Hand-over note after the visit to a builder of welding stations

They sell about 60 stations a year to firms that weld steel frames. They want to build their own six-axis arc welding arm, hung from a slewing boom on a column.

**The work.** A lifting positioner holds it, centred 1,630 mm in front of the axis on which the boom turns. It stands up to 2.1 m high, and the parked arm must swing over it. The lowest seams lie 1.6 m above the floor and up to 0.9 m from that centre, sideways and away from the column, welded with the wire pointing straight down. More stations stand a quarter turn to each side. A half turn may take 8 s.

**At the flange.** ISO 9409-1-50-4-M6. It carries 15 kg, centred up to 100 mm ahead of the flange and 50 mm off its axis. The wire tip must return within ±0.3 mm.

**Also on board.** A wire feeder of 8.5 kg, and a camera or lamp of up to 5 kg on each side of the boom. The column carries the positioner's lift and its drive: two size 35 rails, 960 mm apart, M8 holes every 80 mm; a 40 mm ball screw 60 mm ahead of the rail seats and 270 mm off centre. The positioner's mass is still to come.

**Site.** Foot within 1.6 x 1.8 m, nothing above 4.8 m because of a crane, 3 t at most without the positioner. Supply is 400 V three-phase, 7 kW. Two shifts, with spatter and grinding dust: the arm needs IP54, and its drive cables must be out of the spatter. Cabinet and power source stand apart.

**Money and shop.** Works cost up to 60,000 euros, without cabinet, power source and positioner. They are steel fabricators with a machine shop. Their mill can't take a weldment as long as the boom, and their boring head stops at 100 mm.

The designer's answer:

**How high the shoulder must hang**

Two demands pull against each other: the parked arm must clear 2.1 m, and the wire must reach down to 1.6 m. I hang the arm base upward, with its first axis 1,630 mm from the slew axis, so it comes to stand over the work's centre. The shoulder axis is 3,195 mm above the floor. The upper arm is 580 mm long; the wrist centre lies 760 mm along and 200 mm below the elbow.

Parked with the forearm level, the lowest point is the elbow housing at about 2.32 m. With the wire plumb, its tip lies 390 mm below the wrist centre and 255 mm further out. For a seam at 1.6 m the wrist is then 1,205 mm below the shoulder. Stretched, shoulder to wrist is 580 + √(760² + 200²) = 1,366 mm, which leaves √(1,366² − 1,205²) = 643 mm sideways. With the shoulder's 240 mm offset, the tip reaches 643 + 240 + 255 = 1,138 mm.

A column 300 mm shorter leaves only 2.02 m of clearance. One 300 mm taller puts the wrist 1,505 mm below the shoulder, beyond its 1,366 mm. Raising everything by 500 mm with a longer arm would lift the wire conduit, now at about 4.35 m, past the crane limit.

**Column and boom: hollow plate**

Column, head and boom are welded from laser-cut S355, 8 to 25 mm thick. The column is a box of 1,140 x 1,340 mm with 8 mm walls. Walls of 16 mm would add about 13.2 m² x 0.008 m x 7,850 = 830 kg and break the 3 t limit.

With the arm stretched outward, my mass estimates give (420 x 0.8 + 235 x 2.0 + 15 x 3.5 + 25 x 1.9) x 9.81 = 8.9 kN·m of tilting moment on the slewing ring. Of the slewing ring's 16 M12 screws on a 508 mm circle, the worst placed sees 4 x 8.9 / (16 x 0.508) = 4.4 kN. The boom's weak section is where the top hatch and the bottom cable outlet overlap. There about 3 kN·m acts over a depth of 0.25 m on 2,050 mm² of top plate: 5.9 N/mm². Stiffness matters here, not strength.

**A boom that can't be milled**

The arm's base needs a flat seat parallel to the slewing ring, but the finished boom doesn't fit the mill. Sending each boom out for milling costs transport and machine time 60 times a year. Instead, the ring is bedded in steel-filled epoxy in a pocket milled before welding. A ground 19 mm adapter plate is then set parallel to the ring on three jack screws and grouted over a 2 mm gap. That takes about 1.3 kg of resin a boom, and this is where the cost aim decides.

**Slewing without play**

The ring has 76 internal teeth of module 6. One 17-tooth pinion with 0.24 mm of play at the 228 mm pitch radius would let a tip 3.7 m out move 0.24 x 3,700 / 228 = 3.9 mm. So two gear motors press on opposite flanks.

The rated 3,000 N·m needs 3,000 / (2 x 4.47) = 335 N·m at each pinion. With 100 N·m of preload the harder-worked drive gives 435 of its 450 N·m. At 30°/s a half turn takes 6 s, plus about 0.3 s of ramp.

**Hollow joints for waist, shoulder and elbow**

A motor on the joint's axis is simpler, but it blocks the middle and pushes the cables out into the spatter. I set the motors beside the axes and drive hollow cycloidal reducers through a spur stage. Tubes with bores of 49 mm (waist, shoulder) and 25 mm (elbow) carry the harness.

- Shoulder, arm level: (35 x 0.29 + 36 x 0.6 + 14 x 1.07 + 15 x 1.59) x 9.81 = 690 N·m. The rating is 980. The motor gives 10 x 36.75 x 3.2 = 1,176 N·m before losses, and its 16 N·m brake holds 1,882 N·m, more than the load.
- Waist: the same drive. Its axis is plumb, so it only accelerates the arm.
- Elbow: (14 x 0.5 + 15 x 1.0 + 36 x 0.05) x 9.81 = 233 N·m against 410. The motor gives 5 x 32.54 x 3 = 488 N·m before losses.

The spur play sits before the reducer. At the waist it is 0.24 / 96 / 36.75 rad, or 0.14 mm at 2.07 m.

The reducer seats, 199 and 176 mm, are too big for the boring head. They are milled 0.1 mm wide. The reducer can then sit 0.07 mm off centre, which changes the gear play by 2 x 0.07 x tan 20° = 0.05 mm.

**Wrist motors behind the elbow**

A 60 mm motor is 122 mm long, so laid across the 108 mm wrist fork it would stick out and load the elbow. The three wrist motors sit behind the elbow instead, and toothed belts turn three nested shafts.

The outer shaft drives the roll reducer. The inner two end in bevel gears at the wrist, then a belt and a 50:1 strain wave set in each cheek. A 1:1 mitre pair turns the flange.

- Bend: 15 x 9.81 x √(0.22² + 0.05²) + 1.5 = 35 N·m against 38 rated.
- Roll: the same 35 N·m against 50.
- Flange: 15 x 9.81 x 0.05 = 7.4 N·m against 20.

The bend gear also carries the flange torque: 42 N·m together, against its 53.

**Castings, billet and bought units**

At 60 a year a die doesn't pay, so the large hollow links are sand cast in A356 and milled at the joints. The base is ductile iron; its mass loads none of the arm's own six axes. Fork and swing body are milled from 7075-T6, most shafts and the hubs are turned and ground. Motors, reducers, bearings, belts and bevel gears are bought.

**Cables and hoses**

Supply cables rise through the slewing ring and run inside the boom. They are tied on the slew axis above and below the ring, so 700 mm takes the ±90° of twist. In the elbow ±145° falls on 226 mm, or 642°/m, so the wires lie loose in a braid there. Whether the screened pairs among them last two shifts a day isn't shown: they need a twisting test before release, and a longer free length if they fail. Power and signals have separate plugs. Between the boom and the plugs on the arm's base, about 0.3 m would hang in the spatter with only a sleeve round it, so a duct of 2 mm sheet steel, bolted under the boom, boxes in cables and plugs.

The feeder sits on a bar across the boom's nose. The torch's hose pack makes one free loop, held by a spring balancer on a jib.

**Building and servicing it**

The column is anchored and the head levelled on it. Ring, deck and drives are fitted to the boom, which goes on as one. The arm is built on the bench, starting with the shoulder housing, then bolted up with ten M16 screws. Feeder, jib and torch follow, then the duct under the boom. Hand holes reach the cable ties, the wrist motors slide to tension their belts, and gauge notches give each arm axis its zero.

**Check against the brief**

- Swing over 2.1 m work: met, 2.32 m.
- Seam at 1.6 m, 0.9 m out: met, 1.14 m with the torch neck leaning outward. The waist's ±170° leaves a wedge toward the column, outside the area asked for.
- Quarter turn each way: met. Half turn in 8 s: met by calculation, about 6.3 s.
- 15 kg at the stated offset: met at rest on all axes; bend is closest, 35 of 38 N·m.
- Flange: met, ISO 9409-1-50-4-M6.
- ±0.3 mm: to be tested. Gear play adds up over six axes, and the reducers' own lost motion must first be had from their makers and added.
- Feeder: met, 8.5 x 9.81 x 0.28 = 23 N·m puts about 2 N/mm² on its 60 mm bar. Camera or lamp: met, with a plate on each side whose four M8 bolts carry 49 N.
- Lift seats and drive: met in position. The column is longer than the boom, so the mill can't true its welded rail strips; how they come straight and parallel has to be worked out. Column and anchors must be checked once the positioner's mass is known.
- Foot: met, 1.42 x 1.62 m. Height: met, about 4.35 m for the fixed parts. Stretched upward, the arm lifts the wire tip to 3,195 + 333 + 786 + 466 = 4,780 mm, just 20 mm under the limit, so the controller must cap it. Mass: met by estimate, 2.5 to 2.7 t.
- 400 V: met. 7 kW: to be tested; 14.7 kW of motors are installed, lift included, so the cabinet must limit what runs together. The buyer must say what feeds the power source: 350 A at 31.5 V is 11 kW.
- IP54: to be tested; joints have lip seals and covers are bedded on gasket, but the motor windows in shoulder and elbow housing are open, so the motors there are bought to IP65, and their plugs must seal too. Drive cables out of the spatter: missed in part. They run inside head, boom, duct and arm, but pass behind those windows and an open one of 330 mm in the head's left side, which faces a station and needs a flat cover. Bolted covers, domed over the motors and plugs that stand out there, must close the windows; their shape, and whether the motors then stay cool enough, have to be worked out.
- 60,000 euros: not costed; a priced parts list is due before release. Epoxy beds, sand castings and plate structure serve it.

Weak spots, all still open:

- With bend and flange both at full rating, the bend gear sees 58 N·m, a tenth over its own. The controller must hold their sum to 53.
- With the torch uppermost, its hose sleeve meets the forearm at 65° of upward bend. The full 135° needs the torch turned aside, and the controller must bar the rest.
- The waist's stop pin fails in a full-speed run-in, about 800 J by estimate: at its plastic moment, 20³ / 6 x 235 N·mm = 313 N·m, it would have to bend 2.6 rad. Try its successor on the first arm. If it breaks, the arm runs on into anyone beside it, so a clear margin is needed, and it is missed. How far the pin must bend to take that blow, and the force that seat and lug then bear, have to be worked out and all three sized anew, which may cost a little waist travel.
- The shoulder casting has thick corners that alone would feed only just well enough, and the whole arm hangs from it. So the foundry chills those corners, at a little more per casting. The first one is X-rayed, and no arm is hung from such a housing until the corners prove sound.
- The battery lead and one water hose bend tightly; both need wider routes, to their makers' least radius.

**Stop pin and open windows**

The new stop and the window covers aren't in the model that follows yet. Both hold up release: the stop because someone could be struck if it failed, the covers because the drive cables must be out of the spatter.

design.py (build123d, millimetres) builds the pieces and their assembly, and ends with product, the parts list, where each made piece names the folder of its shop programs. Its other words: bodies: what moves as one, the first standing still; joins: how the copies of a body hold; joints: a tree, each at 0 in the pose drawn; couples: gears, screws, belts and cables; cables: drawn only; order: each copy with the way it comes from, and how far; show: about six seconds of the product at work; stands: false if it is held, hung or bolted down; mounted: what a wall, door or bench holds; yearly: how many are made in a year; spec: the ratings, loads, sizes and flows of such a product; drives: what moves each axis; tools: tool points with their payload; harnesses: wires and cables with their ends, holds and runs, cut to length; tolerances: datums, sizes and fits that matter, by piece. Part 1 of 6:

FILE: design.py
"""Six-axis arc welding arm that hangs from a slewing boom on a column."""

from collections import defaultdict, namedtuple
from contextlib import contextmanager
from functools import cache
from math import acos, atan, atan2, copysign, cos, degrees, hypot, pi, radians, sin, sqrt, tan

from build123d import *


# ---------------------------------------------------------------- axes
BOOM_REACH = 1630  # slew axis to axis 1
SHOULDER_OUT, SHOULDER_DOWN = 240, 610  # base face to axis 2
UPPER_ARM = 580
ELBOW_OFFSET = 200
FOREARM = 760
WRIST = 120  # axis 5 to the tool flange
RANGES = {"slew": [0, 180], "waist": [-170, 170], "shoulder": [-90, 125], "elbow": [-210, 80],
          "roll": [-180, 180], "bend": [-135, 135], "twist": [-300, 300]}

# ---------------------------------------------------------------- shop standards
PITCH = {3: 0.5, 4: 0.7, 5: 0.8, 6: 1, 8: 1.25, 10: 1.5, 12: 1.75, 16: 2, 20: 2.5}
TAP_DRILL = {3: 2.5, 4: 3.3, 5: 4.2, 6: 5, 8: 6.8, 10: 8.5, 12: 10.2, 16: 14, 20: 17.5}
CLEAR = {3: 3.4, 4: 4.5, 5: 5.5, 6: 6.6, 8: 9, 10: 11, 12: 13.5, 16: 17.5, 20: 22}
CAP_HEAD = {3: (5.5, 2.5), 4: (7, 3), 5: (8.5, 4), 6: (10, 5), 8: (13, 6), 10: (16, 8), 12: (18, 10), 16: (24, 14)}  # head, key
BUTTON_HEAD = {4: (7.6, 2.2, 2.5), 5: (9.5, 2.75, 3), 6: (10.5, 3.3, 4), 8: (14, 4.4, 5)}  # head, height, key
COUNTERSINK = {size: 2.24 * size for size in (8, 10)}  # ISO 10642
HEXAGON = {8: (13, 5.3, 6.8), 16: (24, 10, 14.8), 20: (30, 12.5, 18)}  # flats, bolt head, nut
KEYS = {14: (5, 2), 16: (5, 2), 24: (8, 3), 32: (10, 3), 55: (16, 4)}  # DIN 6885: width, height over the shaft
Key = namedtuple("Key", "width length depth")  # loose keys DIN 6885 A, square in section; the depth of their seat
PULLEY_KEY, SHAFT_KEY, CROWN_KEY, FLANGE_KEY = Key(3, 8, 1.8), Key(3, 10, 1.8), Key(4, 8, 2.5), Key(5, 28, 3)
STOCK = 3  # machining stock on castings
DRAFT = 1.2
FACE_MILL = 50
LEAD_IN = 0.6
KEY_ROOM = 0.3  # over a key
PLAY = 0.04  # comes off a pilot
PILOT_ROOM = 0.1  # goes on a reducer's bore, which is too large for the boring head
SEAT = 0.01  # goes on a ground bearing journal, k5
PRESS = 0.03  # goes on what is pressed in
BOND = 0.04  # room for retaining compound round a bearing
RUN = 0.1  # between the parts of a bought unit
NIP = 0.01  # a clamped bearing ring stands so far proud of its seat
CLIP_PLAY = 0.1  # of a circlip in its groove; it lies on the wall that takes the load
SEAL_LEAD = 20  # degrees, of the cone that leads a shaft into a lip seal, DIN 3760

# ---------------------------------------------------------------- column and head
COLUMN_WIDTH, COLUMN_FRONT, COLUMN_BACK, COLUMN_WALL = 1140, -700, 640, 8
COLUMN_TOP = 2720
COLUMN_DEPTH, COLUMN_MID = COLUMN_BACK - COLUMN_FRONT, (COLUMN_BACK + COLUMN_FRONT) / 2
LIFT_BAY = 160  # behind the curtain, for the slide of the positioner
FLANGE, PAD = 25, 20  # plate thicknesses
COLUMN_HEIGHT = COLUMN_TOP - PAD - FLANGE
ANCHORS = [(x, y) for x in (-660, 660) for y in (-760, -255, 255, 760)] + [(x, y) for x in (-220, 220) for y in (-760, 760)]
COLUMN_HAND_HOLES = [(0, 2495), (0, 475)]
COLUMN_LIFT_HOLES = [(-500, 2580), (500, 2580)]
HAND_HOLE, COVER_D, COVER_CIRCLE, COVER_SHEET, LIFT_HOLE = 250, 295, 275, 2, 50
CURTAIN_SCREWS = [(x, -674) for x in (-480, 0, 480)]
CURTAIN_CASE, CURTAIN_SLOT = (60, 80), -24  # depth and height; where the curtain leaves it
LIFT_DRIVE_AT, LIFT_DRIVE_SCREWS = (270, -620), [(x, y) for x in (-100, 100) for y in (-55, 55)]
LIFT_SERVO, LIFT_LEAD = Plane((-110, 0, 160), (0, 0, 1), (1, 0, 0)), (180, 80)  # its motor; the hole for its leads
# Seats for what comes with the positioner: a ball screw of 40 with a flange bearing at its foot, and two guide rails of size 35
LIFT_SHAFT, LIFT_SCREW_ROOM, LIFT_BEARING_SCREWS = (32, 80), 48, [(x, y) for x in (-41.5, 41.5) for y in (-41.5, 41.5)]
RAIL_STRIP, RAILS_AT, RAIL_PITCH = (50, 2480, 12), [(-480, 100), (480, 100)], 80
HEAD_LOW, HEAD_HIGH, HEAD_DEPTH, HEAD_WALL = 960, 770, 940, 10
HEAD_HEIGHT, HEAD_BAND = 975, 65
HEAD_FLOOR = COLUMN_TOP + FLANGE
DECK_PLATE = 24  # ground on both faces
DECK = HEAD_FLOOR + HEAD_HEIGHT + FLANGE + DECK_PLATE  # upper face
HEAD_LEAN = atan((HEAD_LOW - HEAD_HIGH) / 2 / (HEAD_HEIGHT - HEAD_BAND))
HEAD_FOLD = ([((HEAD_WALL - HEAD_LOW) / 2, HEAD_WALL / 2 * sin(HEAD_LEAN)), ((HEAD_WALL - HEAD_HIGH) / 2, HEAD_HEIGHT - HEAD_BAND),
              ((HEAD_WALL - HEAD_HIGH) / 2, HEAD_HEIGHT)], HEAD_WALL, 25)  # middle line, thickness, inner radius
HEAD_COVER_UP, HEAD_WINDOW_UP, HEAD_WINDOW = 185, 700, 330  # along the leaning wall
HEAD_LIFT_HOLES = [(-287, 877), (287, 877)]
HEAD_BOLTS = [(x, y) for x in (-520, 520) for y in (-420, -140, 140, 420)] + [(-130, -510), (130, 510)]
LEVELLING_BOLTS = [(x, y) for x in (-520, 520) for y in (-465, -185, 185, 465)]  # they set the slew axis upright
DECK_BOLTS = [(x, y) for x in (-330, -210, 210, 330) for y in (-420, 420)]
WallBox = namedtuple("WallBox", "at size window")  # on the back wall; its sockets look into the head through the window
MEDIA_BOX, DRIVE_BOX = WallBox((-300, 165), (240, 116, 150), (220, 100)), WallBox((130, 185), (400, 220, 150), (380, 200))
BOX_SOCKETS = [(35, 0), (-35, 0)]  # for the arm's power and signals
EARTH_COLLAR, EARTH_THREAD = 6, 8
COLUMN_EARTH, HEAD_EARTH, BOOM_EARTH = (405, 300), (370, 330), (-80, 20)
CABLE_BAR, CABLE_BAR_AT, TIE_FINGER = (10, 40), (-20, 3200), (20, 80, 8)

# ---------------------------------------------------------------- slew drive
RING_D, RING_RACE, RING_HEIGHT, RING_STEP = 616, 544, 56, 10
RING_OUTER_CIRCLE, RING_INNER_CIRCLE, RING_SCREWS = 584, 508, 16
SLEW_MODULE, RING_TEETH, SLEW_PINION_TEETH = 6, 76, 17
SLEW_OFFSET = SLEW_MODULE * (RING_TEETH - SLEW_PINION_TEETH) / 2
SLEW_DRIVES = {"slew": SLEW_OFFSET, "second slew": -SLEW_OFFSET}  # they press on opposite flanks, so the mesh has no play
SLEW_MOTOR_SCREWS = [(x, y) for x in (-76, 76) for y in (-76, 76)]
RING_REGISTER, RING_NIPPLE = 6, 33  # depth of the inner ring's pocket in the boom; height of the grease nipples
RING_ACCESS = [(0, -228), (0, 228)]  # holes in the deck, to the inner ring's screws
SLEW_ZERO, ZERO_PIN = (-340, -80), 10  # at zero a gauge pin passes through the deck into the boom
SLEW_PILOT, SLEW_SHAFT, SLEW_BORE = 160, 55, 130
STOP_RADIUS, STOP_BLOCK, STOP_GAP, SLEW_BUFFER = 345, (45, 45, 40), 40, (40, 25)
SWITCH_PAST, SWITCH_UP = 10, 4  # the stop block trips a switch so far past the range, a quarter of the way to the buffer; its face above the deck

# ---------------------------------------------------------------- boom
# The welded boom is too large for the mill, so ring and adapter plate are bedded on it in epoxy. The ring's is cast first; then the
# plate is set parallel to the ring on three jack screws, within 0.05 mm a metre, and grouted. The screws are drawn up once it has cured.
BEDDING, RING_BED, JACK_SCREWS = 2, (472, RING_RACE + 4), [(-265, -120), (-265, 120), (300, 0)]
BOOM_FLOOR = DECK + RING_HEIGHT + BEDDING + FLANGE - RING_REGISTER  # underside of the box
ADAPTER, PAD_BORE = 19, 280  # its thickness as ground
BASE_FACE = BOOM_FLOOR - PAD - BEDDING - ADAPTER
BASE_DOWELS, BASE_DOWEL = [(0, -215), (0, 215)], (16, 32)  # the first stands in a hole of the base, the second in a slot
BOOM_TIP, BOOM_ROOT, BOOM_TIP_WIDTH, BOOM_ROOT_WIDTH = -1865, 230, 370, 540
BOOM_BOTTOM, BOOM_WALL, BOOM_NOSE, BOOM_ROOT_DEPTH = 12, 8, 207, 364
BOOM_YAW = atan((BOOM_ROOT_WIDTH - BOOM_TIP_WIDTH) / 2 / (BOOM_ROOT - BOOM_TIP))
BOOM_RISE = (BOOM_ROOT_DEPTH - BOOM_NOSE) / (BOOM_ROOT - BOOM_TIP - BOOM_NOSE)
NOSE_FOOT = BOOM_WALL / 2 * sqrt(0.5)
BOOM_FOLD = ([(BOOM_TIP + 3 * NOSE_FOOT, NOSE_FOOT), (BOOM_TIP + BOOM_NOSE - BOOM_WALL / 2 + 2 * NOSE_FOOT, BOOM_NOSE - BOOM_WALL / 2),
              (BOOM_ROOT, BOOM_ROOT_DEPTH - BOOM_WALL / 2)], BOOM_WALL, 20)
BOOM_WEBS, BOOM_INLET = (-330, -850), 240
WEB_TIES, TRUNK_OFFSETS = (-30, 30), (20, 26)  # the fingers for the drives' and the welding bundle, and how far each lies from a finger's middle
WEB_WINDOWS = {"Root": ((180, 140, 60), 160), "Middle": ((200, 160, 60), 120)}  # width, height, corner; the middle's height
BOOM_BAR_UP, BOOM_HAND_HOLE, LINER = 150, (0, 175), 3  # the bar holds the cables on the slew axis; the wall of an edge liner
BOOM_SIDE_BOLT = (-105, 127)
BOOM_SIDE_HOLE, BOOM_PLATE_AT = (-1482, 92, 84), (-1238, 124)  # x, height, diameter
BOOM_PLATE_SCREWS = [(x, y) for x in (-40, 40) for y in (-22, 22)]
BOOM_TOP_HOLE, BOOM_BOTTOM_HOLE, BOOM_HATCH = -1215, -1090, 150
BOOM_OUTLET = (260, 220, 60)  # in the bottom: length, width, corner
# The duct under the outlet: its ends; width, depth and flange; from where, and how far, it steps down below the pad
DUCT_ENDS, DUCT_SIZE, DUCT_STEP = (-1400, -944), (270, 226, 36), (-1290, 46)
DUCT_SCREWS = [(x, y) for x in (-1265, -970) for y in (-154, 154)]
BOOM_GAP = 0.15  # at the seams of the top plate
PAD_STUDS = [(-265, -190), (-265, 0), (-265, 190), (285, -190), (285, 190)]
BAR_D, BAR_UP_NOSE, BAR_ENDS = 60, 95, (-420, 520)
CLAMP_HEIGHT, CLAMP_WIDTH, CLAMP_SCREW, CLAMP_SLIT = 36, 30, 40, 2
NOSE_CLAMPS, FEEDER_CLAMPS, FEEDER_Y, MOUNT_PLATE = (-110, 110), (330, 450), 390, 10
FEEDER_SCREWS = [(x, y) for x in (-110, 140) for y in (-102, 102)]
FEEDER_ENDS, FEEDER_WIRE, OUTLET_LENGTH = (-135, 165), 190, 70  # front and rear face, height of the wire
POST_AT, POST_SIDE, POST_HEIGHT = (15, 40), 40, 55
JIB_SIDE, JIB_WALL, JIB_LENGTH, JIB_TAIL, JIB_TURN = 25, 3, 885, 80, 192
JIB_EYE = JIB_LENGTH - 25
BALANCER_DROP, CORD, SADDLE_EYE = 195, 260, 50
HOSE_LOOP = [(-2210, 400, 3890), (-2255, 420, 3745), (-2275, 420, 3580), (-2235, 380, 3400), (-2210, 250, 3315), (-2285, 90, 3440),
             (-2390, -10, 3550), (-2510, -100, 3620)]
HOSE_DROP = [(-2720, -160, 3430), (-2670, -150, 3230), (-2560, -100, 3020), (-2480, -50, 2820), (-2490, -10, 2650)]

# ---------------------------------------------------------------- motors and cycloidal joints, inside
Motor = namedtuple("Motor", "flange thick body length pilot circle screw shaft shaft_length cap socket splay", defaults=[0])
LARGE_MOTOR = Motor(130, 12, 126, 226, 110, 145, 8, 24, 42, (64, 22), 28)
ELBOW_MOTOR = Motor(90, 10, 100, 184, 80, 100, 6, 16, 37, (52, 2), 22, 16)  # its sockets stand so many degrees aside, to let the harness run on along axis 3
WRIST_MOTOR = Motor(60, 8, 60, 122, 50, 70, 5, 14, 30, (44, 2), 0)
LIFT_MOTOR = Motor(156, 16, 150, 350, 120, 180, 10, 32, 0, (96, 8), 28)
MOTOR_PILOT = 3
# Levels count from the output face toward the motor.
Cycloid = namedtuple("Cycloid", "flange case carrier front seat length case_circle case_screw case_count out_circle out_screw "
                                "hub hub_pilot hub_circle hub_screw gear floor motor_face tube seal module teeth pinion motor")
LARGE = Cycloid(250, 199, 170, 24, 48, 72, 233, 10, 12, 142, 12, 96, 68, 82, 6, 84, 103, 124, (55, 49), (68, 8), 2, 96, 30, LARGE_MOTOR)
SMALL = Cycloid(222, 176, 150, 22, 44, 68, 208, 8, 8, 118, 10, 66, 40, 54, 5, 72, 89, 108, (30, 25), (40, 7), 1.5, 60, 20, ELBOW_MOTOR)
OUTPUT_SCREWS, OUTPUT_PILOT, DOWEL, DOWEL_SLOT = 9, 3, (10, 24), 2
# The dowel that clocks a link is h8: it slides into the output's H7 hole with retaining compound, so no press loads the main bearings.
OUTPUT_DOWEL, OUTPUT_DOWEL_DEPTH = (DOWEL[0] - 0.022, 20), 12
OUTPUT_Y, FAR_SIDE = 122, 116  # output faces of axes 2 and 3, far side of their housings
WAIST_DOWN, MOTOR_2_ANGLE = 200, 35
# Stops of axes 2 and 3: a lug on the upper arm drives a soft aluminium block against a steel dog. With the lug's end before a
# notch in the housing's skirt, a block can be seen, unscrewed and drawn out
STOPS = {"shoulder": (LARGE, 1), "elbow": (SMALL, -1)}  # the joint, and 1 if the lug is on the link that it turns
CRUSH_BLOCK, STOP_PAD, DOG_REACH, OVERRUN = (22, 20, 10), 3, 21, 3  # width, length, height; degrees from the dog to the lug, and past the range
LUG_TOP, CRUSH_TAIL = OUTPUT_PILOT + CRUSH_BLOCK[2], (4, 12)  # the block's tail lies on a flat of the lug: thickness, length
SKIRT_NOTCH, SKIRT_NOTCHES = (40, LUG_TOP + 1.5), {LARGE: 270 - MOTOR_2_ANGLE, SMALL: 180}  # width and floor; both face down
# Stop of axis 1: a soft steel pin, which bends, in a polyurethane sleeve. Its square shank comes out of the waist ring sideways
WAIST_STOP_RADIUS, WAIST_LUG, WAIST_PIN = 141, 22, (20, 20)
PIN_POCKET, PIN_SHANK, PIN_SCREW = 129, (28, 30), 10  # the radius of the pocket's back; width and depth; the screw's level
SCREW_RING, SCREW_RINGS = 5, {LARGE: (112, 161), SMALL: (92, 142)}  # steel between the output screws' heads and the aluminium
VENTS = {LARGE: (36, 60), SMALL: (-24, 58)}  # where the old grease leaves a gear chamber
GREASE_WAY = 55
TIE_SHEET = 4
TIE_FOLD, LONG_TIE_FOLD = (([(8, TIE_SHEET / 2), (-27, TIE_SHEET / 2), (-27, height)], TIE_SHEET, TIE_SHEET)
                           for height in (55, 110))  # their screw is the origin
TIE_SPOT, ELBOW_TIE_SPOT = (10, 0), (-10, 0)  # centre of the spot face under it
TIE_OUT, TIE_WIDTH, TIE_HEAD, LONG_TIE_HEAD = 42, 16, (44, 12), (26, 10)  # from the axis; width; the cross bar at the top

# ---------------------------------------------------------------- base
BASE_FLANGE, BASE_FLANGE_THICK, BASE_BODY, BASE_HEIGHT, BASE_WALL, BASE_BOSS = 490, 28, 320, 182, 14, 250
BASE_FLOOR, BASE_SEAT, BASE_BOX, BASE_BOX_WIDTH = 180, 18, 212, 220
BASE_SCREWS = [(215 * cos(radians(a)), side * 215 * sin(radians(a))) for a in range(45, 180, 30) for side in (1, -1)]
PANEL_DOWN, PANEL_THICK, PANEL_SCREWS = 104, 5, [(x, y) for x in (-97, 97) for y in (-50, 50)]
SOCKETS_AT, SOCKET_SCREWS = (-66, 66), [(x, y) for x in (-16, 16) for y in (-65, 65)]  # housing size 24 B
SOCKET_FLANGE, SOCKET_HEIGHT, HOOD_HEIGHT, SOCKET_WINDOW = 6, 29, 76, (36, 108, 2)
Gland = namedtuple("Gland", "flats cap height holes")  # the holes of its seal: diameter, x, y
PLUGS = {"power": ("Base plug", Gland(43, 42, 32, [(12.5, 0, 6.5), (9, -5.5, -5), (9, 5.5, -5)])),  # M40
         "signal": ("Signal plug", Gland(30, 26, 22, [(11, 0, 0)]))}  # M25
EARTH_BAR, EARTH_BAR_AT, EARTH_BAR_SCREWS, EARTH_BAR_PITCH = (10, 108, 10), -6, [(0, -49), (0, 49)], 9  # inside the panel
BOARD_SIZE, BOARD_HOLES, BOARD_SPACER, BOARD_UP = (60, 84), [(x, y) for x in (-25, 25) for y in (-37, 37)], 6, 10
CELLS_AT = (-20.5, -2)
CELL_PEGS = [(x + 6 * side, 23.25 * side) for x in CELLS_AT for side in (1, -1)]
BATTERY_COVER, BATTERY_ROOM, BATTERY_SCREWS = (66, 142, 36), (62, 116, 34), [(0, -65), (0, 65)]  # on the panel
BATTERY_LEAD, BATTERY_HOLE = (14, -44), 16

# ---------------------------------------------------------------- links: outlines are circles (x, z, radius) joined by crowned arcs
SHOULDER_OUTLINE = ([(-SHOULDER_OUT, -SHOULDER_DOWN, 150), (147, -428, 62), (-72, -378, 72)], (1000, 0, 1100))
SHOULDER_NEAR, SHOULDER_WALL, SHOULDER_EDGE, NECK_D = -135, 12, 36, 312
TEARDROP = ([(-228, -612, 76), (-48, -584, 22), (-16, -372, 12), (-66, -386, 26)], (900, 0, 0, 800))
TRIANGLE = [(12, -508, 6), (152, -419, 5), (20, -439, 6)]
CHANNEL_Y = (-90, 80)
ZERO_PAD, ZERO_SCREWS = (-SHOULDER_OUT, 62, -763), [(0, -26), (0, 26)]
ZERO_LINE = ([(0, -18), (0, 18)], 1.5, 0.4)  # engraved: ends, width, depth
ARM_OUTLINE = ([(0, 0, 130), (0, -UPPER_ARM, 120)], (-1700, -1700))
ARM_BACK, ARM_PARTING, ARM_FLOOR, ARM_WALL, ARM_EDGE = 212, 165, 140, 10, 35
ARM_WINDOW, ARM_TIE = [(0, 0, 83), (0, -112, 36)], -118
ARM_COVER_SCREWS = [(side * x, y) for x, y in ((46, 79), (88, -26), (32, -144)) for side in (1, -1)]
ARM_COVER_THREAD = 14  # right through the rim
BARREL, BARREL_WALL, ELBOW_BOTTOM, ELBOW_FAR, ELBOW_REAR = 256, 9, -290, 86, 128
ELBOW_CROWN = [(-22, 137), (-70, 65), (-103, -15), (-117, -110), (-111, -190), (-90, -252), (-54, -293)]  # y, z
NOSE_D, NOSE_FACE, NOSE_RING, NOSE_CIRCLE, NOSE_SCREWS = 168, -196, 14, 155, 8
LOBE_NEAR, LOBE_HOLES = -70, [(-165, -103), (-150, -118), (-163, -133), (-137, -85)]
ELBOW_PLUG = (-90, -82, -ELBOW_OFFSET)
SIDE_PLATE, SIDE_PLATE_AT, SIDE_PLATE_TILT = [(-50, 28), (-18, -28), (48, -28), (36, 28)], (58, -115, -172), 8
BOTTOM_PLATE, BOTTOM_PLATE_X = [(-42, -38), (42, -38), (42, 38), (-42, 38)], 76
MOTOR_PLATE = [(-72, -30), (-80, -190), (-36, -258), (30, -258), (54, -225), (54, -30)]  # y, z of its corners' centres
REAR_COVER_END = [(-56, -40), (-58, -190), (-47, -222), (30, -222), (46, -208), (46, -40)]
MOTOR_PLATE_CORNER, MOTOR_PLATE_THICK, REAR_COVER, REAR_COVER_WALL, REAR_COVER_GAP = 20, 10, 157, 2.8, 0.6
MOTOR_PLATE_SCREWS = [(-87, -60), (-92, -165), (-30, -271), (26, -271), (67, -215), (67, -75)]
MOTOR_PLATE_DOWELS = [(-89, -110), (67, -145)]
SIDE_THREAD, REAR_THREAD = 7.2, 7.5  # depths for the screws of side plate and motor plate; these holes stay blind toward the belts
REAR_COVER_SCREWS = [((-70, -10), (0, 1)), ((50, -10), (0, 1)), ((0, -278), (0, -1))]  # y, z and the way out
COVER_NOTCHES = [(y, z + 7) for (y, z), out in REAR_COVER_SCREWS[:2]]
COVER_ACCESS = (ELBOW_REAR + MOTOR_PLATE_THICK / 2 - BOTTOM_PLATE_X, 0)  # to the lower screw
BULKHEAD, PARTITION = (44, 58), (-94, -86)  # x of the web that carries the roll shaft, z of the wall over the gears
KEEPERS = [(y, -ELBOW_OFFSET) for y in (-25, 25)]  # screws whose heads keep the web's bearing
BULKHEAD_BORES = ((64, BULKHEAD[1]), (42, BULKHEAD[1] - 7), (38, BULKHEAD[0] - 3))  # diameter, floor
FOREARM_ENDS, FOREARM_D, FOREARM_WALL, FOREARM_SPIGOT = (122, FOREARM + NOSE_FACE), (104, 136), 7, 112  # from the wrist centre
FORK_SCREWS = [(y, z) for y in (-45, 45) for z in (-43, 43)]

# ---------------------------------------------------------------- wrist drive
# Toothed belts from the motors to the nested shafts: teeth on shaft and motor, the belt's length, centres,
# angle of the motor from the top, rear face of the pulleys, the shaft
Train = namedtuple("Train", "teeth driver belt centres angle face shaft")
TRAINS = {"Roll": Train(48, 40, 288, 77.9, -34, 98, 30), "Bend": Train(48, 40, 270, 68.9, 21, 110, 15), "Twist": Train(32, 32, 171, 37.5, -90, 126, 8)}
BELT_PITCH, BELT_WIDTH, BELT_BACK, BELT_CORD = 3, 9, 1.3, 0.38  # profile 3GT
PULLEY_WIDTH, PULLEY_FLANGE, MOTOR_HUB = 10.5, (1.8, 0.6), (25, 8)  # a flange's height and thickness; a hub's diameter and length
# Each motor's face lies so far behind its belt that the whole pulley sits on the shaft; two of them stand in cups of the motor plate.
MOTOR_GAP, MOTOR_FLOOR, MOTOR_CUP, MOTOR_BOSS = 12, 8, (62, 8), (68, 14)  # the last two: side and corner
MOTOR_SLIDE = 0.75  # each way, to tension a belt
PULLEY_ACCESS = (TRAINS["Twist"].face - PULLEY_WIDTH / 2 - BOTTOM_PLATE_X, 0)  # to the last set screw
SOCKET_SIDES = {"Roll": 90, "Bend": 90, "Twist": -90}
REDUCTION = {LARGE: 36.75, SMALL: 32.54, "Roll": 50, "Bend": 50, "Twist": 50}
ROLL_UNIT, ROLL_LENGTH, ROLL_CASE_CIRCLE, ROLL_OUT_CIRCLE, ROLL_PILOT, ROLL_SCREWS = 142, 44, 130, 94, 76, 8
WAVE_SCREW = -ROLL_LENGTH - 7
CHEEK_D, FORK_WIDTH, FORK_NECK, FORK_GAP, FORK_CORNER, FORK_FLANGE, FORK_PILOT = 120, 108, 98, 52, 9.5, 56, (70, 4.1)
CHEEK_COVER, CHEEK_HOLLOW, CHEEK_EDGE, CHEEK_SINK = 14, 11.5, 1.5, 2.5
FORK_STEPS = ((60, 22), (76, 34), (90, FORK_NECK / 2))  # the bridge steps back from the swing body's neck
FORK_ROOMS = ((76, 2, 42, 39), (63.5, -2.5, 31, 26))  # bevel chambers: floor, y, width, height
DRUM_D, DRUM_WIDTH, DRUM_FLOOR, DRUM_ROOM, DRUM_SEAT, DRUM_RELIEF, DRUM_PILOT = 118, 50, 11, 77, 106, (101, 16), (56, 20)
DRUM_SEAL, SEAL_RELIEF, SLEEVE_LEAD = (90, 100, 5), 96, 2
DRUM_WINDOW, DRUM_PLUG = (-31, 8, -23, 23, 6), 10  # for the mitre gear, and for the key to its screw
NECK, NECK_END, NECK_TAPER, NECK_BORE = 45, 104, ((50, 26), (92, 23)), 37
# In each cheek lies a short strain wave gear set, size 32. Levels count from the wrist's middle plane.
SLEEVE_START, HUB_START, HUB_FACE, CUP_FACE, CUP_BOSS, WAVE_START, SET_SEAT, SHIM = 17.5, 17, 27, 29, 32.5, 29.5, 36.5, 0.5
CROSSED_ROLLER, RING_SHOULDERS, CLAMP_SEAT = (70, 86, 8), (74, 81), 88  # the output bearing; what bears on its inner and its outer ring
OUTPUT_BEARING = HUB_FACE - CROSSED_ROLLER[2] + NIP
SPLINE, WAVE_WEB, PLATE_START, PULLEY_SEAT, PULLEY_Y, PULLEY_WEB, SHAFT_END = (41, 51), (42, 44), 45, 53, 54.5, 61.5, 61.2
SET_RIM, SET_ROOM, SLEEVE_END_RIM, PLATE_RIM, PLATE_HUB = 114, 114.4, 46, 47, 31  # sleeve and bearing plate each centre on the circular spline by a rim
SET_D, SET_LEDGE, SET_CIRCLE, CUP_D, CUP_BORE, CUP_CIRCLE, CUP_SCREWS, WAVE_BORE, WAVE_CIRCLE = 110, 92, 100, 82, 40, 62, 12, 32, 40
APEX = {"Bend": 95, "Twist": 76}  # cross shafts behind the wrist centre
CROSS_START, CROSS_SEAT, CROSS_BEARING, CROSS_CLIP = {"Bend": 13.5, "Twist": 8}, 26, 42, 50.5
CROSS_GROOVE = (27.2, CROSS_CLIP - CLIP_PLAY, 1.3)  # DIN 472: diameter, start, width
CHEEK_TEETH, CHEEK_BELTS = 44, {"Bend": 324, "Twist": 285}
ROLLERS, ROLLER_D, ROLLER_THROW = {"Bend": (55, 23.5), "Twist": (55, 28)}, 22, 2.5  # eccentric rollers tension these belts
Bevel = namedtuple("Bevel", "module teeth face bore hub back pin thin")  # mitre gears; thin comes off each tooth
BEND_BEVEL, TWIST_BEVEL = Bevel(1.5, 22, 6, 15, 26, 29, 21, 0.03), Bevel(1, 20, 4, 8, 15, 21, 17, 0.025)
CROSS_BEVELS = {"Bend": Bevel(1.5, 22, 6, 8, 15, 25, 21, 0.03), "Twist": TWIST_BEVEL}
CROWN, FLANGE_BEVEL = Bevel(2.5, 18, 11, 19, 38, 25, 0, 0), Bevel(2.5, 18, 11, 17, 27, 54, 0, 0)  # lapped, and shimmed to run without play
BEVEL_PIN, CROWN_BOSS = (3, 14), (32, 35.5)
FLANGE_START, FLANGE_BEARINGS, TAPER_WIDTH = 17, (55, 86), 12
PRELOAD, NECK_CLIP = 0.02, 1.5  # the circlips, on the land between them, hold the cups so much further apart than the spacer does the cones
NECK_LAND = (FLANGE_BEARINGS[0] + TAPER_WIDTH + NECK_CLIP - PRELOAD, FLANGE_BEARINGS[1] - NECK_CLIP)
NECK_GROOVES = [(39, start, NECK_CLIP + CLIP_PLAY) for start in (NECK_LAND[0] - NECK_CLIP - CLIP_PLAY, NECK_LAND[1])]  # DIN 472
CHEEK_SCREWS, STRIP_SCREWS = [(86, -40), (86, 40)], [(112, -34), (112, 34)]
CHEEK_PLUGS, CHEEK_PLUG, CHEEK_FIELD = [(0, 0), (65, 0)], 16, (77, 89, -15, 15, 4)  # the last: a shallow recess for the type plate
TOOL_CIRCLE, TOOL_RECESS, TOOL_DEPTH, TOOL_RIM = 50, 31.5, 6.5, 63  # ISO 9409-1-50-4-M6
MOUNT_STEM, MOUNT_D, MOUNT_LENGTH, MOUNT_CIRCLE = 32, 90, 78, 78
BRACKET_RING, TORCH_AT, TORCH_TILT, TORCH_BARREL, TORCH_CLAMP, TORCH_LUG = 20, (112, 56), 13, 40, 26, (30, 24)
BRACKET_HOLES, SLEEVE_END = [(49, 10), (57, 12), (64, 22)], -190  # tapped in the crank's side; the hose sleeve's end
TORCH_PIN = (-24.5, 0)  # clocks the torch in its clamp
INSULATOR = (80, 36)  # start, length
NECK_STRAIGHT, NECK_BEND, NECK_RADIUS, NOZZLE_AT, NOZZLE_LENGTH, STICK_OUT = 125, 22, 120, 55, 70, 15

# ---------------------------------------------------------------- turned pieces: (diameter, where it ends) outside, and inside
WAIST_RING = ([(NECK_D, LARGE.seat - 5.2)], [(LARGE.case + 2, LARGE.front - 5), (LARGE.flange, LARGE.seat - 5.2)])
WAIST_SINK = 11
NOSE_RING_STEPS = ([(NOSE_D, NOSE_RING)], [(FOREARM_SPIGOT + 6, NOSE_RING)])
TUBE_START, TUBE_LEADS = -15, {LARGE: 5.1, SMALL: 3.8}  # the length of the cone that opens the seal's lip
TUBE_LENGTHS = {j: round(j.floor + j.seal[1] + 1 + lead) - TUBE_START for j, lead in TUBE_LEADS.items()}
TUBES = {j: ([(j.tube[0] - BOND, -TUBE_START), (j.tube[0] + 3, 3 - TUBE_START), (j.tube[0], length)], [(j.tube[1], length)])
         for j, length in TUBE_LENGTHS.items()}
ROLL_SHAFT_LENGTH = TRAINS["Roll"].face - NOSE_FACE - 10
ROLL_SHAFT = ([(30 + SEAT, TRAINS["Roll"].face - BULKHEAD[1] + 7), (32, ROLL_SHAFT_LENGTH - 50), (30 - SEAT, ROLL_SHAFT_LENGTH)],
              [(24 + BOND, 5), (22, ROLL_SHAFT_LENGTH - 5), (24 + BOND, ROLL_SHAFT_LENGTH)])
# The bend shaft is three tubes in two muffs, each of which holds a bearing of the twist shaft. Their places count from the wrist centre.
THRUST_BEARING, THRUST_FRONT = (8, 21, 4), APEX["Twist"] + TWIST_BEVEL.back + SHIM  # between the twist bevel's shim and the bend shaft's nose
BEND_SHAFT_FRONT, TWIST_SHAFT_FRONT, DISC_FRONT = THRUST_FRONT + THRUST_BEARING[2], APEX["Twist"] + 8, FOREARM_ENDS[0] - 4
DISC_BEARING, MUFF_FRONTS, MUFF_LENGTH, MUFF_GRIP = DISC_FRONT + 8.5, (290, 500), 60, 25
BEND_SHAFT_BORE, NEEDLE_SEAT, STEADY_SEAT, TAIL_BEARING, TAIL_FLOAT = 9, (12, 8), (16, 5), (7, 19, 6), 1
TWIST_BOSS = (10.4, 1)  # of the twist pulley; it lies on the inner ring of the bearing in the bend pulley
LAST_STEADY = TRAINS["Twist"].face - PULLEY_WIDTH - TWIST_BOSS[1] - STEADY_SEAT[1]  # that bearing, in the elbow housing
MUFF = ([(24, MUFF_LENGTH)], [(STEADY_SEAT[0], MUFF_GRIP + STEADY_SEAT[1]), (13, MUFF_LENGTH - MUFF_GRIP), (15, MUFF_LENGTH)])
BEND_MIDDLE_FRONT, BEND_TAIL_FRONT = (front + MUFF_LENGTH - MUFF_GRIP for front in MUFF_FRONTS)
BEND_SHAFT_LENGTH, BEND_MIDDLE_LENGTH = (muff + MUFF_GRIP - front for muff, front in zip(MUFF_FRONTS, (BEND_SHAFT_FRONT, BEND_MIDDLE_FRONT)))
BEND_TAIL_LENGTH = FOREARM + LAST_STEADY - SHIM - BEND_TAIL_FRONT
TWIST_SHOULDER = FOREARM + ELBOW_REAR - TWIST_SHAFT_FRONT
TWIST_SHAFT_LENGTH = TWIST_SHOULDER + TAIL_BEARING[2]
TWIST_SHAFT = ((TRAINS["Twist"].shaft - SEAT / 2, 0, TWIST_SHOULDER), (TAIL_BEARING[0] + SEAT / 2, TWIST_SHOULDER, TWIST_SHAFT_LENGTH))  # h6, k5
BEND_SHAFT = [(15 + SEAT, DISC_BEARING + 7 - BEND_SHAFT_FRONT), (18, BEND_SHAFT_LENGTH - MUFF_GRIP - 1), (16 + PRESS, BEND_SHAFT_LENGTH)]
BEND_SHAFT = (BEND_SHAFT, [NEEDLE_SEAT, (BEND_SHAFT_BORE, BEND_SHAFT_LENGTH - 2), (NEEDLE_SEAT[0], BEND_SHAFT_LENGTH)])
BEND_MIDDLE = ([(15 + PRESS, MUFF_GRIP + 1), (18, BEND_MIDDLE_LENGTH - MUFF_GRIP - 1), (16 + PRESS, BEND_MIDDLE_LENGTH)],
               [(BEND_SHAFT_BORE, BEND_MIDDLE_LENGTH - 2), (NEEDLE_SEAT[0], BEND_MIDDLE_LENGTH)])
BEND_TAIL = ((15 + PRESS, 0, MUFF_GRIP), (15 - 2 * SEAT, MUFF_GRIP, BEND_TAIL_LENGTH))  # diameter, start, end
BEARING_DISC = ([(FORK_PILOT[0] - PLAY, 5), (FORK_PILOT[0] + 2 * PRESS, 18)], [(28, DISC_BEARING + 7 - DISC_FRONT), (24, 18)])
DISC_GROOVE = (29.4, DISC_BEARING - SHIM - 1.2 - DISC_FRONT, 1.3)  # DIN 472


def levelled(start, outside, inside=()):
    """Steps that are given by their levels in the wrist."""
    return tuple([(diameter, round(end - start, 2)) for diameter, end in side] for side in (outside, inside))


# In one cheek its nose runs in the lip seal; in the other it slides into the swing body's second bearing, with retaining compound.
REDUCER_SLEEVE = levelled(SLEEVE_START, [(DRUM_SEAL[0] - BOND, SLEEVE_START + 8), (SET_LEDGE - PLAY, SET_SEAT + SHIM), (SET_RIM, SLEEVE_END_RIM)],
                          [(RING_SHOULDERS[1], OUTPUT_BEARING), (CROSSED_ROLLER[1], HUB_FACE - 0.3), (CLAMP_SEAT, SPLINE[0]), (SET_D, SLEEVE_END_RIM)])
# The circular spline presses it on the output bearing's outer ring. Its length is ground to suit the bearing.
CLAMP_RING = levelled(HUB_FACE, [(CLAMP_SEAT - RUN, SPLINE[0])], [(RING_SHOULDERS[1], CUP_FACE), (CUP_D + 3, SPLINE[0])])
HUB_OUTSIDE = [(RING_SHOULDERS[0], OUTPUT_BEARING), (CROSSED_ROLLER[0] + SEAT, HUB_FACE), (CUP_BORE - SEAT, CROWN_BOSS[1])]
HUB_RELIEF = [(DRUM_PILOT[0], 20.5), (50, CROWN.back)]  # round the mitre gears
BEND_HUB = levelled(HUB_START, HUB_OUTSIDE, [*HUB_RELIEF, (CROWN.bore, WAVE_START), (22 - SEAT, CROWN_BOSS[1])])
CROWN_HUB = levelled(HUB_START, HUB_OUTSIDE, [*HUB_RELIEF, CROWN_BOSS])
WAVE_SHAFT = levelled(WAVE_START, [(10 - SEAT / 2, CROWN_BOSS[1]), (13, CROWN_BOSS[1] + 1.5), (48, WAVE_WEB[0]), (WAVE_BORE + SEAT, WAVE_WEB[1]),
                                   (13, PLATE_START), (10 + SEAT / 2, SHAFT_END)])
BEARING_PLATE = levelled(PLATE_START, [(PLATE_HUB, PLATE_RIM), (SET_RIM, FORK_WIDTH / 2 - 1), (SET_D - 1, FORK_WIDTH / 2)],
                         [(CROSS_SEAT - SEAT, PULLEY_SEAT), (23, FORK_WIDTH / 2)])
CROSS_SHAFTS = {name: levelled(CROSS_START[name], [(gear.bore - SEAT, gear.back + 0.3), (10 + SEAT / 2, gear.back + 8), (13, CROSS_BEARING),
                                                   (10 + SEAT / 2, SHAFT_END)]) for name, gear in CROSS_BEVELS.items()}
# Between the outer rings; each is ground to suit its shaft, so that the clamped pair has no end play.
CROSS_SPACERS = {name: levelled(gear.back + 8, [(CROSS_SEAT - RUN, CROSS_BEARING)], [(21, CROSS_BEARING)]) for name, gear in CROSS_BEVELS.items()}
# It is ground to the gap that is measured between the seated cones, less the preload.
BEARING_SPACER = levelled(FLANGE_BEARINGS[0] + TAPER_WIDTH, [(26, FLANGE_BEARINGS[1])], [(20.2, FLANGE_BEARINGS[1])])
TOOL_FLANGE = levelled(FLANGE_START, [(FLANGE_BEVEL.bore - SEAT, FLANGE_BEARINGS[0] + 0.5), (20 + SEAT, FLANGE_BEARINGS[1] + TAPER_WIDTH), (25, 107),
                                      (TOOL_RIM, WRIST)])
# Key seats: the key, the shaft's diameter, the key's middle, its angle from x, and how far the seat runs on out of the shaft's end
KeySeat = namedtuple("KeySeat", "key diameter level angle run", defaults=(0, 0))
ROLL_KEYS = [KeySeat(SHAFT_KEY, 30, SHAFT_KEY.length / 2 + 1.5), KeySeat(SHAFT_KEY, 30, TRAINS["Roll"].face - NOSE_FACE + WAVE_SCREW)]
BEND_KEY = KeySeat(SHAFT_KEY, 15, APEX["Bend"] + BEND_BEVEL.pin - BEND_SHAFT_FRONT)
TAIL_KEY = KeySeat(PULLEY_KEY, 15, BEND_TAIL_LENGTH - 1.5 - PULLEY_KEY.length / 2, 90)
TWIST_KEY = KeySeat(SHAFT_KEY, 8, FOREARM + TRAINS["Twist"].face - PULLEY_WIDTH / 2 - TWIST_SHAFT_FRONT, 90)
PULLEY_KEYS = {name: KeySeat(PULLEY_KEY, 10, SHAFT_END - PULLEY_KEY.length / 2 - start, 0, 3) for name, start in {"Wave": WAVE_START, **CROSS_START}.items()}
CROWN_KEYS = [KeySeat(CROWN_KEY, CROWN_BOSS[0], (CROWN.back + CROWN_BOSS[1]) / 2, angle) for angle in (0, 180)]
MITRE_KEY = KeySeat(FLANGE_KEY, FLANGE_BEVEL.bore, FLANGE_KEY.length / 2, 0, -4)
JIB_HUB = ([(60, 40)], [])
Gear = namedtuple("Gear", "module teeth start end steps")  # the teeth run from start to end
CENTRE_GEARS = {LARGE: Gear(2, 96, 0, 16, ([(196, 16)], [(68, 8), (160, 16)])),
                SMALL: Gear(1.5, 60, 0, 14, ([(93, 14)], [(40, 8), (72, 14)]))}
PINIONS = {LARGE: Gear(2, 30, 18, 36, ([(44, 18), (64, 36)], [(24, 36)])),
           SMALL: Gear(1.5, 20, 16, 32, ([(25, 16), (33, 32)], [(16, 32)]))}
PINION_GAP = 5  # from the motor's face
SLEW_PINION = Gear(SLEW_MODULE, SLEW_PINION_TEETH, 18, 58, ([(84, 18), (SLEW_MODULE * (SLEW_PINION_TEETH + 2), 58)], [(SLEW_SHAFT, 58)]))

# ---------------------------------------------------------------- frames
X, Y, Z = Vector(1, 0, 0), Vector(0, 1, 0), Vector(0, 0, 1)
UP, DOWN = (Align.CENTER, Align.CENTER, Align.MIN), (Align.CENTER, Align.CENTER, Align.MAX)
CUT, KEEP = Mode.SUBTRACT, Mode.INTERSECT
# A cycloidal joint: origin on the output face, z into the housing, x toward the motor.
JOINT_1 = Plane((0, 0, -WAIST_DOWN), X, -Z)  # in base and shoulder housing
HUB_2 = Plane((0, OUTPUT_Y, 0), (cos(radians(MOTOR_2_ANGLE)), 0, sin(radians(MOTOR_2_ANGLE))), -Y)  # in the upper arm
JOINT_2 = Plane((-SHOULDER_OUT, OUTPUT_Y, -SHOULDER_DOWN), HUB_2.x_dir, -Y)  # in the shoulder housing
HUB_3 = Plane((0, OUTPUT_Y, -UPPER_ARM), Z, -Y)  # in the upper arm
JOINT_3 = Plane((0, OUTPUT_Y, 0), Z, -Y)  # in the elbow housing
ARM_WINDOWS = (Plane((0, ARM_BACK, 0), -X, Y), Plane((0, ARM_BACK, -UPPER_ARM), X, Y))
SHOULDER_CHEEK = Plane((0, SHOULDER_NEAR, -400), z_dir=(-1, -36, -2))  # falls toward the nose
PANEL_FACE = Plane((BASE_BOX, 0, -PANEL_DOWN), Y, X)
ZERO_FACE = Plane(ZERO_PAD, X, -Z)
REAR_FACE = Plane.YZ.offset(ELBOW_REAR)
NOSE = Plane((NOSE_FACE, 0, -ELBOW_OFFSET), Z, -X)
SIDE_FACE = Plane(SIDE_PLATE_AT, X, (0, -cos(radians(SIDE_PLATE_TILT)), -sin(radians(SIDE_PLATE_TILT))))
BOTTOM_FACE = Plane((BOTTOM_PLATE_X, 0, ELBOW_BOTTOM), X, -Z)
CHEEKS = {"Bend": Plane((0, 0, 0), X, Y), "Twist": Plane((0, 0, 0), X, -Y)}
HAND = Plane((0, 0, 0), Z, -X)  # axis 6, from the wrist centre
TORCH = Plane((TORCH_AT[0], 0, TORCH_AT[1]), (cos(radians(TORCH_TILT)), 0, sin(radians(TORCH_TILT))),
              (-sin(radians(TORCH_TILT)), 0, cos(radians(TORCH_TILT))))  # in the bracket
BOOM_NOSE_FACE = Plane((BOOM_TIP + BAR_UP_NOSE * sqrt(0.5), 0, BAR_UP_NOSE * sqrt(0.5)), (1, 0, 1), (-1, 0, 1))
HATCH = Plane((BOOM_TOP_HOLE, 0, BOOM_ROOT_DEPTH - (BOOM_ROOT - BOOM_TOP_HOLE) * BOOM_RISE), Y, (-BOOM_RISE, 0, 1))  # in the boom's top
OUTLET = Plane((FEEDER_ENDS[0], 0, FEEDER_WIRE), Z, -X)  # on the feeder
SLEW_SERVO = Pos(0, 0, -180) * Rot(0, 0, 90)  # on its gearbox
SHOULDER_NIPPLES = (Plane((14, -141, -294), X, -Y), Plane((-SHOULDER_OUT - 150, 32, -SHOULDER_DOWN), Z, -X))
ELBOW_NIPPLE = Plane((0, 48, BARREL / 2), X, Z)
BASE_EARTH = Plane((182, 5 - BASE_BOX_WIDTH / 2, -110), X, -Y)
BASE_FIELD = (-47, 20, -45, 40, 10)  # the sunk field round the earth stud
BASE_CLIP, BASE_CLIP_HOLES = Plane(Rot(0, 0, -52) * Plane((157.5, 0, -140), Y, X).location), [(x, y) for x in (-7, 7) for y in (-7, 7)]
SHOULDER_TAIL = Plane((216, 0, -365), Y, X)  # this and the base's four holes are tapped for cable clips
BASE_TIE = Plane((TIE_OUT, 0, -BASE_FLOOR), X, Z)
BASE_INNER_EARTH, ARM_EARTH = Plane((-TIE_OUT - 2, 0, -BASE_FLOOR), X, Z), (-14, -97)
ELBOW_TIE = Plane(JOINT_3.location * Rot(0, 0, 110) * Pos(TIE_OUT, 0, SMALL.motor_face))
PIN_SEAT, PIN_GRIP = Plane((PIN_POCKET, 0, PIN_SCREW), Y, X), 18  # in the waist ring; what lies under the screw's head
HUBS = {"shoulder": HUB_2, "elbow": HUB_3}
RING_NIPPLES = [Plane((0, side * RING_D / 2, RING_NIPPLE), X, Y * side) for side in (-1, 1)]
SHOULDER_TIES = [Plane(j.from_local_coords((TIE_OUT, 0, LARGE.motor_face)), j.x_dir, j.z_dir) for j in (JOINT_1, JOINT_2)]
PLATE_TIE, PLATE_EARTH, PLATE_HOLE_AT, PLATE_HOLE = (6, -58), (42, -50), (-40, -58), 28  # y, z on the motor plate
# At an axis's zero a gauge blade drops into two notches, one on each side of the joint
Notch, NOTCH_WIDTH = namedtuple("Notch", "plane angle inner outer top floor"), 4

NOTCHES = {"Base": [Notch(JOINT_1, 90, 154, 162, -17, -30)], "Waist ring": [Notch(Plane.XY, 90, 154, 162, 0, 10)],
           "Shoulder housing": [Notch(JOINT_2, 180 - MOTOR_2_ANGLE, 126, 152, 5, 9)],
           "Upper arm": [Notch(HUB_2, 180 - MOTOR_2_ANGLE, 126, 134, 3, -8), Notch(HUB_3, 90, 114, 124, 3, -8)],
           "Elbow housing": [Notch(JOINT_3, 90, 112, 132, 5, 9)],
           "Nose ring": [Notch(Plane.XY, 180, 72, 88, NOSE_RING, NOSE_RING - 3)],
           "Forearm": [Notch(Plane((FOREARM_ENDS[1] - NOSE_RING - 1, 0, 0), Z, X), 180, 66, 72, 0, -8)],
           "Wrist fork": [Notch(Plane.XY, 90, 20, 32, CHEEK_D / 2 + 2, CHEEK_D / 2 - 3)],
           "Swing body": [Notch(CHEEKS["Bend"], -90, 57, 63, DRUM_WIDTH / 2, 13), Notch(HAND, 180, NECK / 2, 27, NECK_END, 94)],
           "Tool flange": [Notch(Plane.XY.offset(WRIST - FLANGE_START), 180, 30, 35, 0, -14)]}


# ---------------------------------------------------------------- sketches and features
def polar(radius, angle):
    return radius * cos(radians(angle)), radius * sin(radians(angle))


def circle_of(diameter, count, start=None):
    """Spots on a bolt circle; they straddle x unless a start angle is given."""
    return [polar(diameter / 2, (180 / count if start is None else start) + 360 * k / count) for k in range(count)]


def shifted(spots, x, y=0):
    return [(u + x, v + y) for u, v in spots]


def hull(circles, crowns=None, grow=0):
    """A face wrapped anticlockwise round circles (x, y, r). A crown is the radius of the arc to the next one: 0 straight, negative hollow.
    A circle with a negative r presses in from outside."""
    rounds = [(Vector(x, y), r + grow) for x, y, r in circles]
    flanks = []
    for (a, ra), (b, rb), crown in zip(rounds, rounds[1:] + rounds[:1], crowns or [0] * len(rounds)):
        span, along = (b - a).length, (b - a).normalized()
        out = Vector(along.Y, -along.X)
        if crown:
            big = crown + grow
            run = ((big - ra) ** 2 - (big - rb) ** 2 + span ** 2) / (2 * span)
            centre = a + along * run - out * sqrt((big - ra) ** 2 - run ** 2) * (1 if big > 0 else -1)
            first, last = (a - centre) / (big - ra), (b - centre) / (big - rb)
            edge = Edge.make_three_point_arc(a + first * ra, centre + (first + last).normalized() * big, b + last * rb)
        else:
            lean = (ra - rb) / span
            first = last = along * lean + out * sqrt(1 - lean ** 2)
            edge = Edge.make_line(a + first * ra, b + last * rb)
        flanks.append((edge, degrees(atan2(first.Y, first.X)), degrees(atan2(last.Y, last.X))))
    edges = []
    for k, (centre, r) in enumerate(rounds):
        start = flanks[k - 1][2]
        turn = (flanks[k][1] - start) % copysign(360, r)
        edges += [Edge.make_three_point_arc(*(centre + Vector(polar(r, start + turn * part)) for part in (0, 0.5, 1))), flanks[k][0]]
    return Face(Wire(edges))


def rounded(corners, radius):
    """A face round the centres of its corners."""
    return hull([(x, y, radius) for x, y in corners])


def oblong(x0, x1, y0, y1, radius):
    return rounded([(x0 + radius, y0 + radius), (x1 - radius, y0 + radius), (x1 - radius, y1 - radius), (x0 + radius, y1 - radius)], radius)


def square(side, radius, x=0, y=0):
    return oblong(x - side / 2, x + side / 2, y - side / 2, y + side / 2, radius)


def sector(inner, outer, half):
    """Part of a ring, so many degrees to each side of x."""
    near, far = ([polar(radius, half * k) for k in (-1, 0, 1)] for radius in (inner, outer))
    return Face(Wire([Edge.make_three_point_arc(*far), Edge.make_line(far[2], near[2]), Edge.make_three_point_arc(*near[::-1]),
                      Edge.make_line(near[0], far[0])]))


def drafted(face, near, far, parting=0, edges=(0, 0), slope=None):
    """A side view (x, z) drawn out from y = near to far, with draft from the parting and rounded rims; a sloping plane may trim the near side."""
    with BuildPart() as body:
        middle = Plane.XZ.offset(-parting) * face
        for way, length, edge in ((-Y, parting - near, edges[0]), (Y, far - parting, edges[1])):
            if length:
                with BuildPart() as half:
                    extrude(middle, length, dir=way)
                    sides = [f for f in half.faces() if abs(f.normal_at().Y) < 0.5]
                    draft(sides, Plane((0, parting, 0), X, way), DRAFT)
                    if slope and way.Y < 0:
                        split(bisect_by=slope, keep=Keep.BOTTOM)
                    if edge:
                        fillet(half.faces().sort_by(Axis((0, 0, 0), way))[-1].edges(), edge)
    return body.part


def disc(plane, diameter, start, end, spots=((0, 0),), mode=Mode.ADD):
    """Cylinders square to a plane, between two levels."""
    with Locations(plane.offset(min(start, end))), Locations(*spots):
        Cylinder(diameter / 2, abs(end - start), align=UP, mode=mode)


def bore(plane, diameter, start, end, spots=((0, 0),)):
    disc(plane, diameter, start, end, spots, CUT)


def tapped(plane, size, depth, spots=((0, 0),)):
    """Blind tapped holes below a face, drilled three pitches deeper."""
    bore(plane, size, -depth, 0, spots)
    bore(plane, TAP_DRILL[size], -depth - 3 * PITCH[size], 0, spots)


def block(x0, x1, y0, y1, z0, z1, mode=Mode.ADD, plane=Plane.XY):
    with Locations(plane), Locations((x0, y0, z0)):
        Box(x1 - x0, y1 - y0, z1 - z0, align=Align.MIN, mode=mode)


def stepped(steps, inside=False, edge=0.5):
    """Points (r, z) along turned steps from z = 0, with a lead-in on each edge that stands out."""
    way, points, start = -1 if inside else 1, [], 0
    for k, (diameter, end) in enumerate(steps):
        r = diameter / 2
        first, last = (not 0 <= n < len(steps) or way * (diameter - steps[n][0]) > 3 * edge for n in (k - 1, k + 1))
        points += [(r - way * edge, start), (r, start + edge)] if first else [(r, start)]
        points += [(r, end - edge), (r - way * edge, end)] if last else [(r, end)]
        start = end
    return points


def spun(points, mode=Mode.ADD):
    """Revolves a half section (r, z) about z."""
    revolve(Plane.XZ * Face(Wire.make_polygon(points)), Axis.Z, mode=mode)


def turned(outside, inside):
    spun(stepped(outside) + (stepped(inside, True)[::-1] if inside else [(0, outside[-1][1]), (0, 0)]))


def lead_in(plane, diameter, spots=((0, 0),), size=LEAD_IN):
    """Chamfers the mouth of a bore that goes down from a face."""
    with Locations(plane), Locations(*spots):
        Cone(diameter / 2 - size, diameter / 2 + size, 2 * size, align=DOWN, mode=CUT)


def seal_lead(plane, diameter, length):
    """Tapers the end of a shaft that lies below the plane."""
    small = diameter / 2 - length * tan(radians(SEAL_LEAD))
    with BuildPart() as chips:
        disc(plane, diameter + 2, -length, 0)
        with Locations(plane):
            Cone(diameter / 2, small, length, align=DOWN, mode=CUT)
    add(chips.part, mode=CUT)


def folded(points, thickness, radius):
    """The section (x, z) of a bent sheet along its middle line."""
    with BuildSketch(Plane.XZ) as section:
        with BuildLine():
            FilletPolyline(*points, radius=radius + thickness / 2)
        trace(line_width=thickness)
    return section.sketch


def flank(module, teeth, thin, addendum=1, dedendum=1.25, points=3):
    """(radius, half angle in degrees) up a 20 degree involute tooth: the root, then the points of the flank."""
    pitch = module * teeth / 2
    base, root, tip = pitch * cos(radians(20)), pitch - dedendum * module, pitch + addendum * module

    def half(r):
        pressure = acos(min(base / r, 1))
        return degrees((pi * module / 2 - thin) / (2 * pitch) + tan(radians(20)) - radians(20) - tan(pressure) + pressure)

    low = max(base, root)
    return [(r, half(r)) for r in (root, *(low + (tip - low) * k / (points - 1) for k in range(points)))]


def toothed(module, teeth, thin, addendum=1, dedendum=1.25):
    """The outline of a spur gear with a tooth on x."""
    ((root, half), *side), edges = flank(module, teeth, thin, addendum, dedendum), []
    if side[0][0] > root:  # the hob's fillet, below the base circle
        rise = side[0][0] - root
        side = [(root + up * rise, half + degrees(out * rise / root)) for up, out in ((0, 0.38), (0.35, 0.11))] + side
    for k in range(teeth):
        left, right = ([polar(r, 360 * k / teeth + way * a) for r, a in side] for way in (-1, 1))
        edges += [Edge.make_three_point_arc(*points[n:n + 3]) for points in (left, right) for n in range(0, len(side) - 1, 2)]
        edges += [Edge.make_line(left[-1], right[-1]), Edge.make_line(right[0], polar(root, 360 * (k + 1) / teeth - side[0][1]))]
    return Face(Wire(edges))


def backlash(module):
    return min(0.06 * module, 0.12)


def motor_offset(joint):
    return joint.module * (joint.teeth + joint.pinion) / 2


def case_spots(joint):
    return circle_of(joint.case_circle, joint.case_count)


def output_spots(joint):
    return circle_of(joint.out_circle, OUTPUT_SCREWS)


def dowel_spot(joint):
    return joint.out_circle / 2, 0


def dowel_slot(joint):
    """The recess centres a link; the dowel only clocks it."""
    return rounded(shifted([(-DOWEL_SLOT / 2, 0), (DOWEL_SLOT / 2, 0)], *dowel_spot(joint)), DOWEL[0] / 2)


def base_slot():
    return rounded(shifted([(0, -DOWEL_SLOT / 2), (0, DOWEL_SLOT / 2)], *BASE_DOWELS[1]), BASE_DOWEL[0] / 2)


def stop_lug(name):
    """The lug's plane, its inner and outer radius and half its angle. At the middle of the range it lies opposite the dog."""
    (joint, way), (low, high) = STOPS[name], RANGES[name]
    middle = 180 / joint.case_count + 180 + way * (low + high) / 2
    return Plane(HUBS[name].location * Rot(0, 0, middle)), joint.case / 2 + 2, joint.flange / 2 + 1, 180 - DOG_REACH - OVERRUN - (high - low) / 2


def crush_blocks(name):
    """Where the two blocks lie against the lug's ends, each with its x outward and its y away from the lug."""
    plane, inner, outer, half = stop_lug(name)
    return [Plane(plane.location * Rot(0, 0, side * half) * Pos((inner + outer) / 2, 0, LUG_TOP - CRUSH_BLOCK[2] / 2) * Rot(90 - 90 * side, 0, 0))
            for side in (1, -1)]


def tail_seat(place=Plane.XY):
    """Where a block's screw goes into the lug."""
    return Plane(place.location * Plane((CRUSH_BLOCK[0] / 2 - CRUSH_TAIL[0], -CRUSH_TAIL[1] / 2, 0), Y, X).location)


def lug_outline(name):
    plane, inner, outer, half = stop_lug(name)
    with BuildSketch() as outline:
        add(sector(inner, outer, half))
        with Locations(Rot(0, 0, half), Rot(0, 0, -half)), Locations(((inner + outer) / 2 + tail_seat().origin.X, 0)):
            Rectangle(outer - inner, outer, align=(Align.MIN, Align.CENTER), mode=CUT)
    return outline.face()


def notched_side(plane, joint):
    return Plane(plane.location * Rot(0, 0, SKIRT_NOTCHES[joint]))


def skirt(plane, joint):
    """Machines the recess round a reducer's flange, and the notch for the crush blocks."""
    width, floor = SKIRT_NOTCH
    bore(plane, joint.flange + 10, 0, joint.seat)
    block(joint.flange / 2, joint.flange / 2 + 25, -width / 2, width / 2, 0, floor, CUT, notched_side(plane, joint))


def pinion_room(joint):
    return joint.module * (joint.pinion + 2) + 6


def motor_seat(joint):
    """The faced area under a motor."""
    return square(joint.motor.flange + 9, FACE_MILL / 2 + 0.5, motor_offset(joint))


def gear_chamber(plane, joint):
    """Machines a housing for a cycloidal reducer, its spur stage, cable tube and motor."""
    motor, centre = joint.motor, [(motor_offset(joint), 0)]
    seat, face = Plane(plane.offset(joint.seat).origin, plane.x_dir, -plane.z_dir), plane.offset(joint.motor_face)
    bore(plane, joint.case + PILOT_ROOM, 0, joint.floor)
    lead_in(seat, joint.case + PILOT_ROOM)
    bore(plane, joint.seal[0], 0, joint.floor + joint.seal[1])
    bore(plane, joint.tube[0] + 4, 0, joint.motor_face + STOCK)
    tapped(seat, joint.case_screw, 2 * joint.case_screw + 1, case_spots(joint))
    extrude(face * motor_seat(joint), STOCK, dir=plane.z_dir, mode=CUT)
    bore(face, motor.pilot, -MOTOR_PILOT - 1, 0, centre)
    bore(plane, pinion_room(joint), joint.gear - 4, joint.motor_face, centre)
    tapped(face, motor.screw, motor.screw + 7, shifted(circle_of(motor.circle, 4), *centre[0]))  # a large motor's end flat, short of the grease
    bore(vent(plane, joint), 6, -13, 0)
    bore(plane, TAP_DRILL[6], joint.floor, joint.motor_face, [VENTS[joint]])
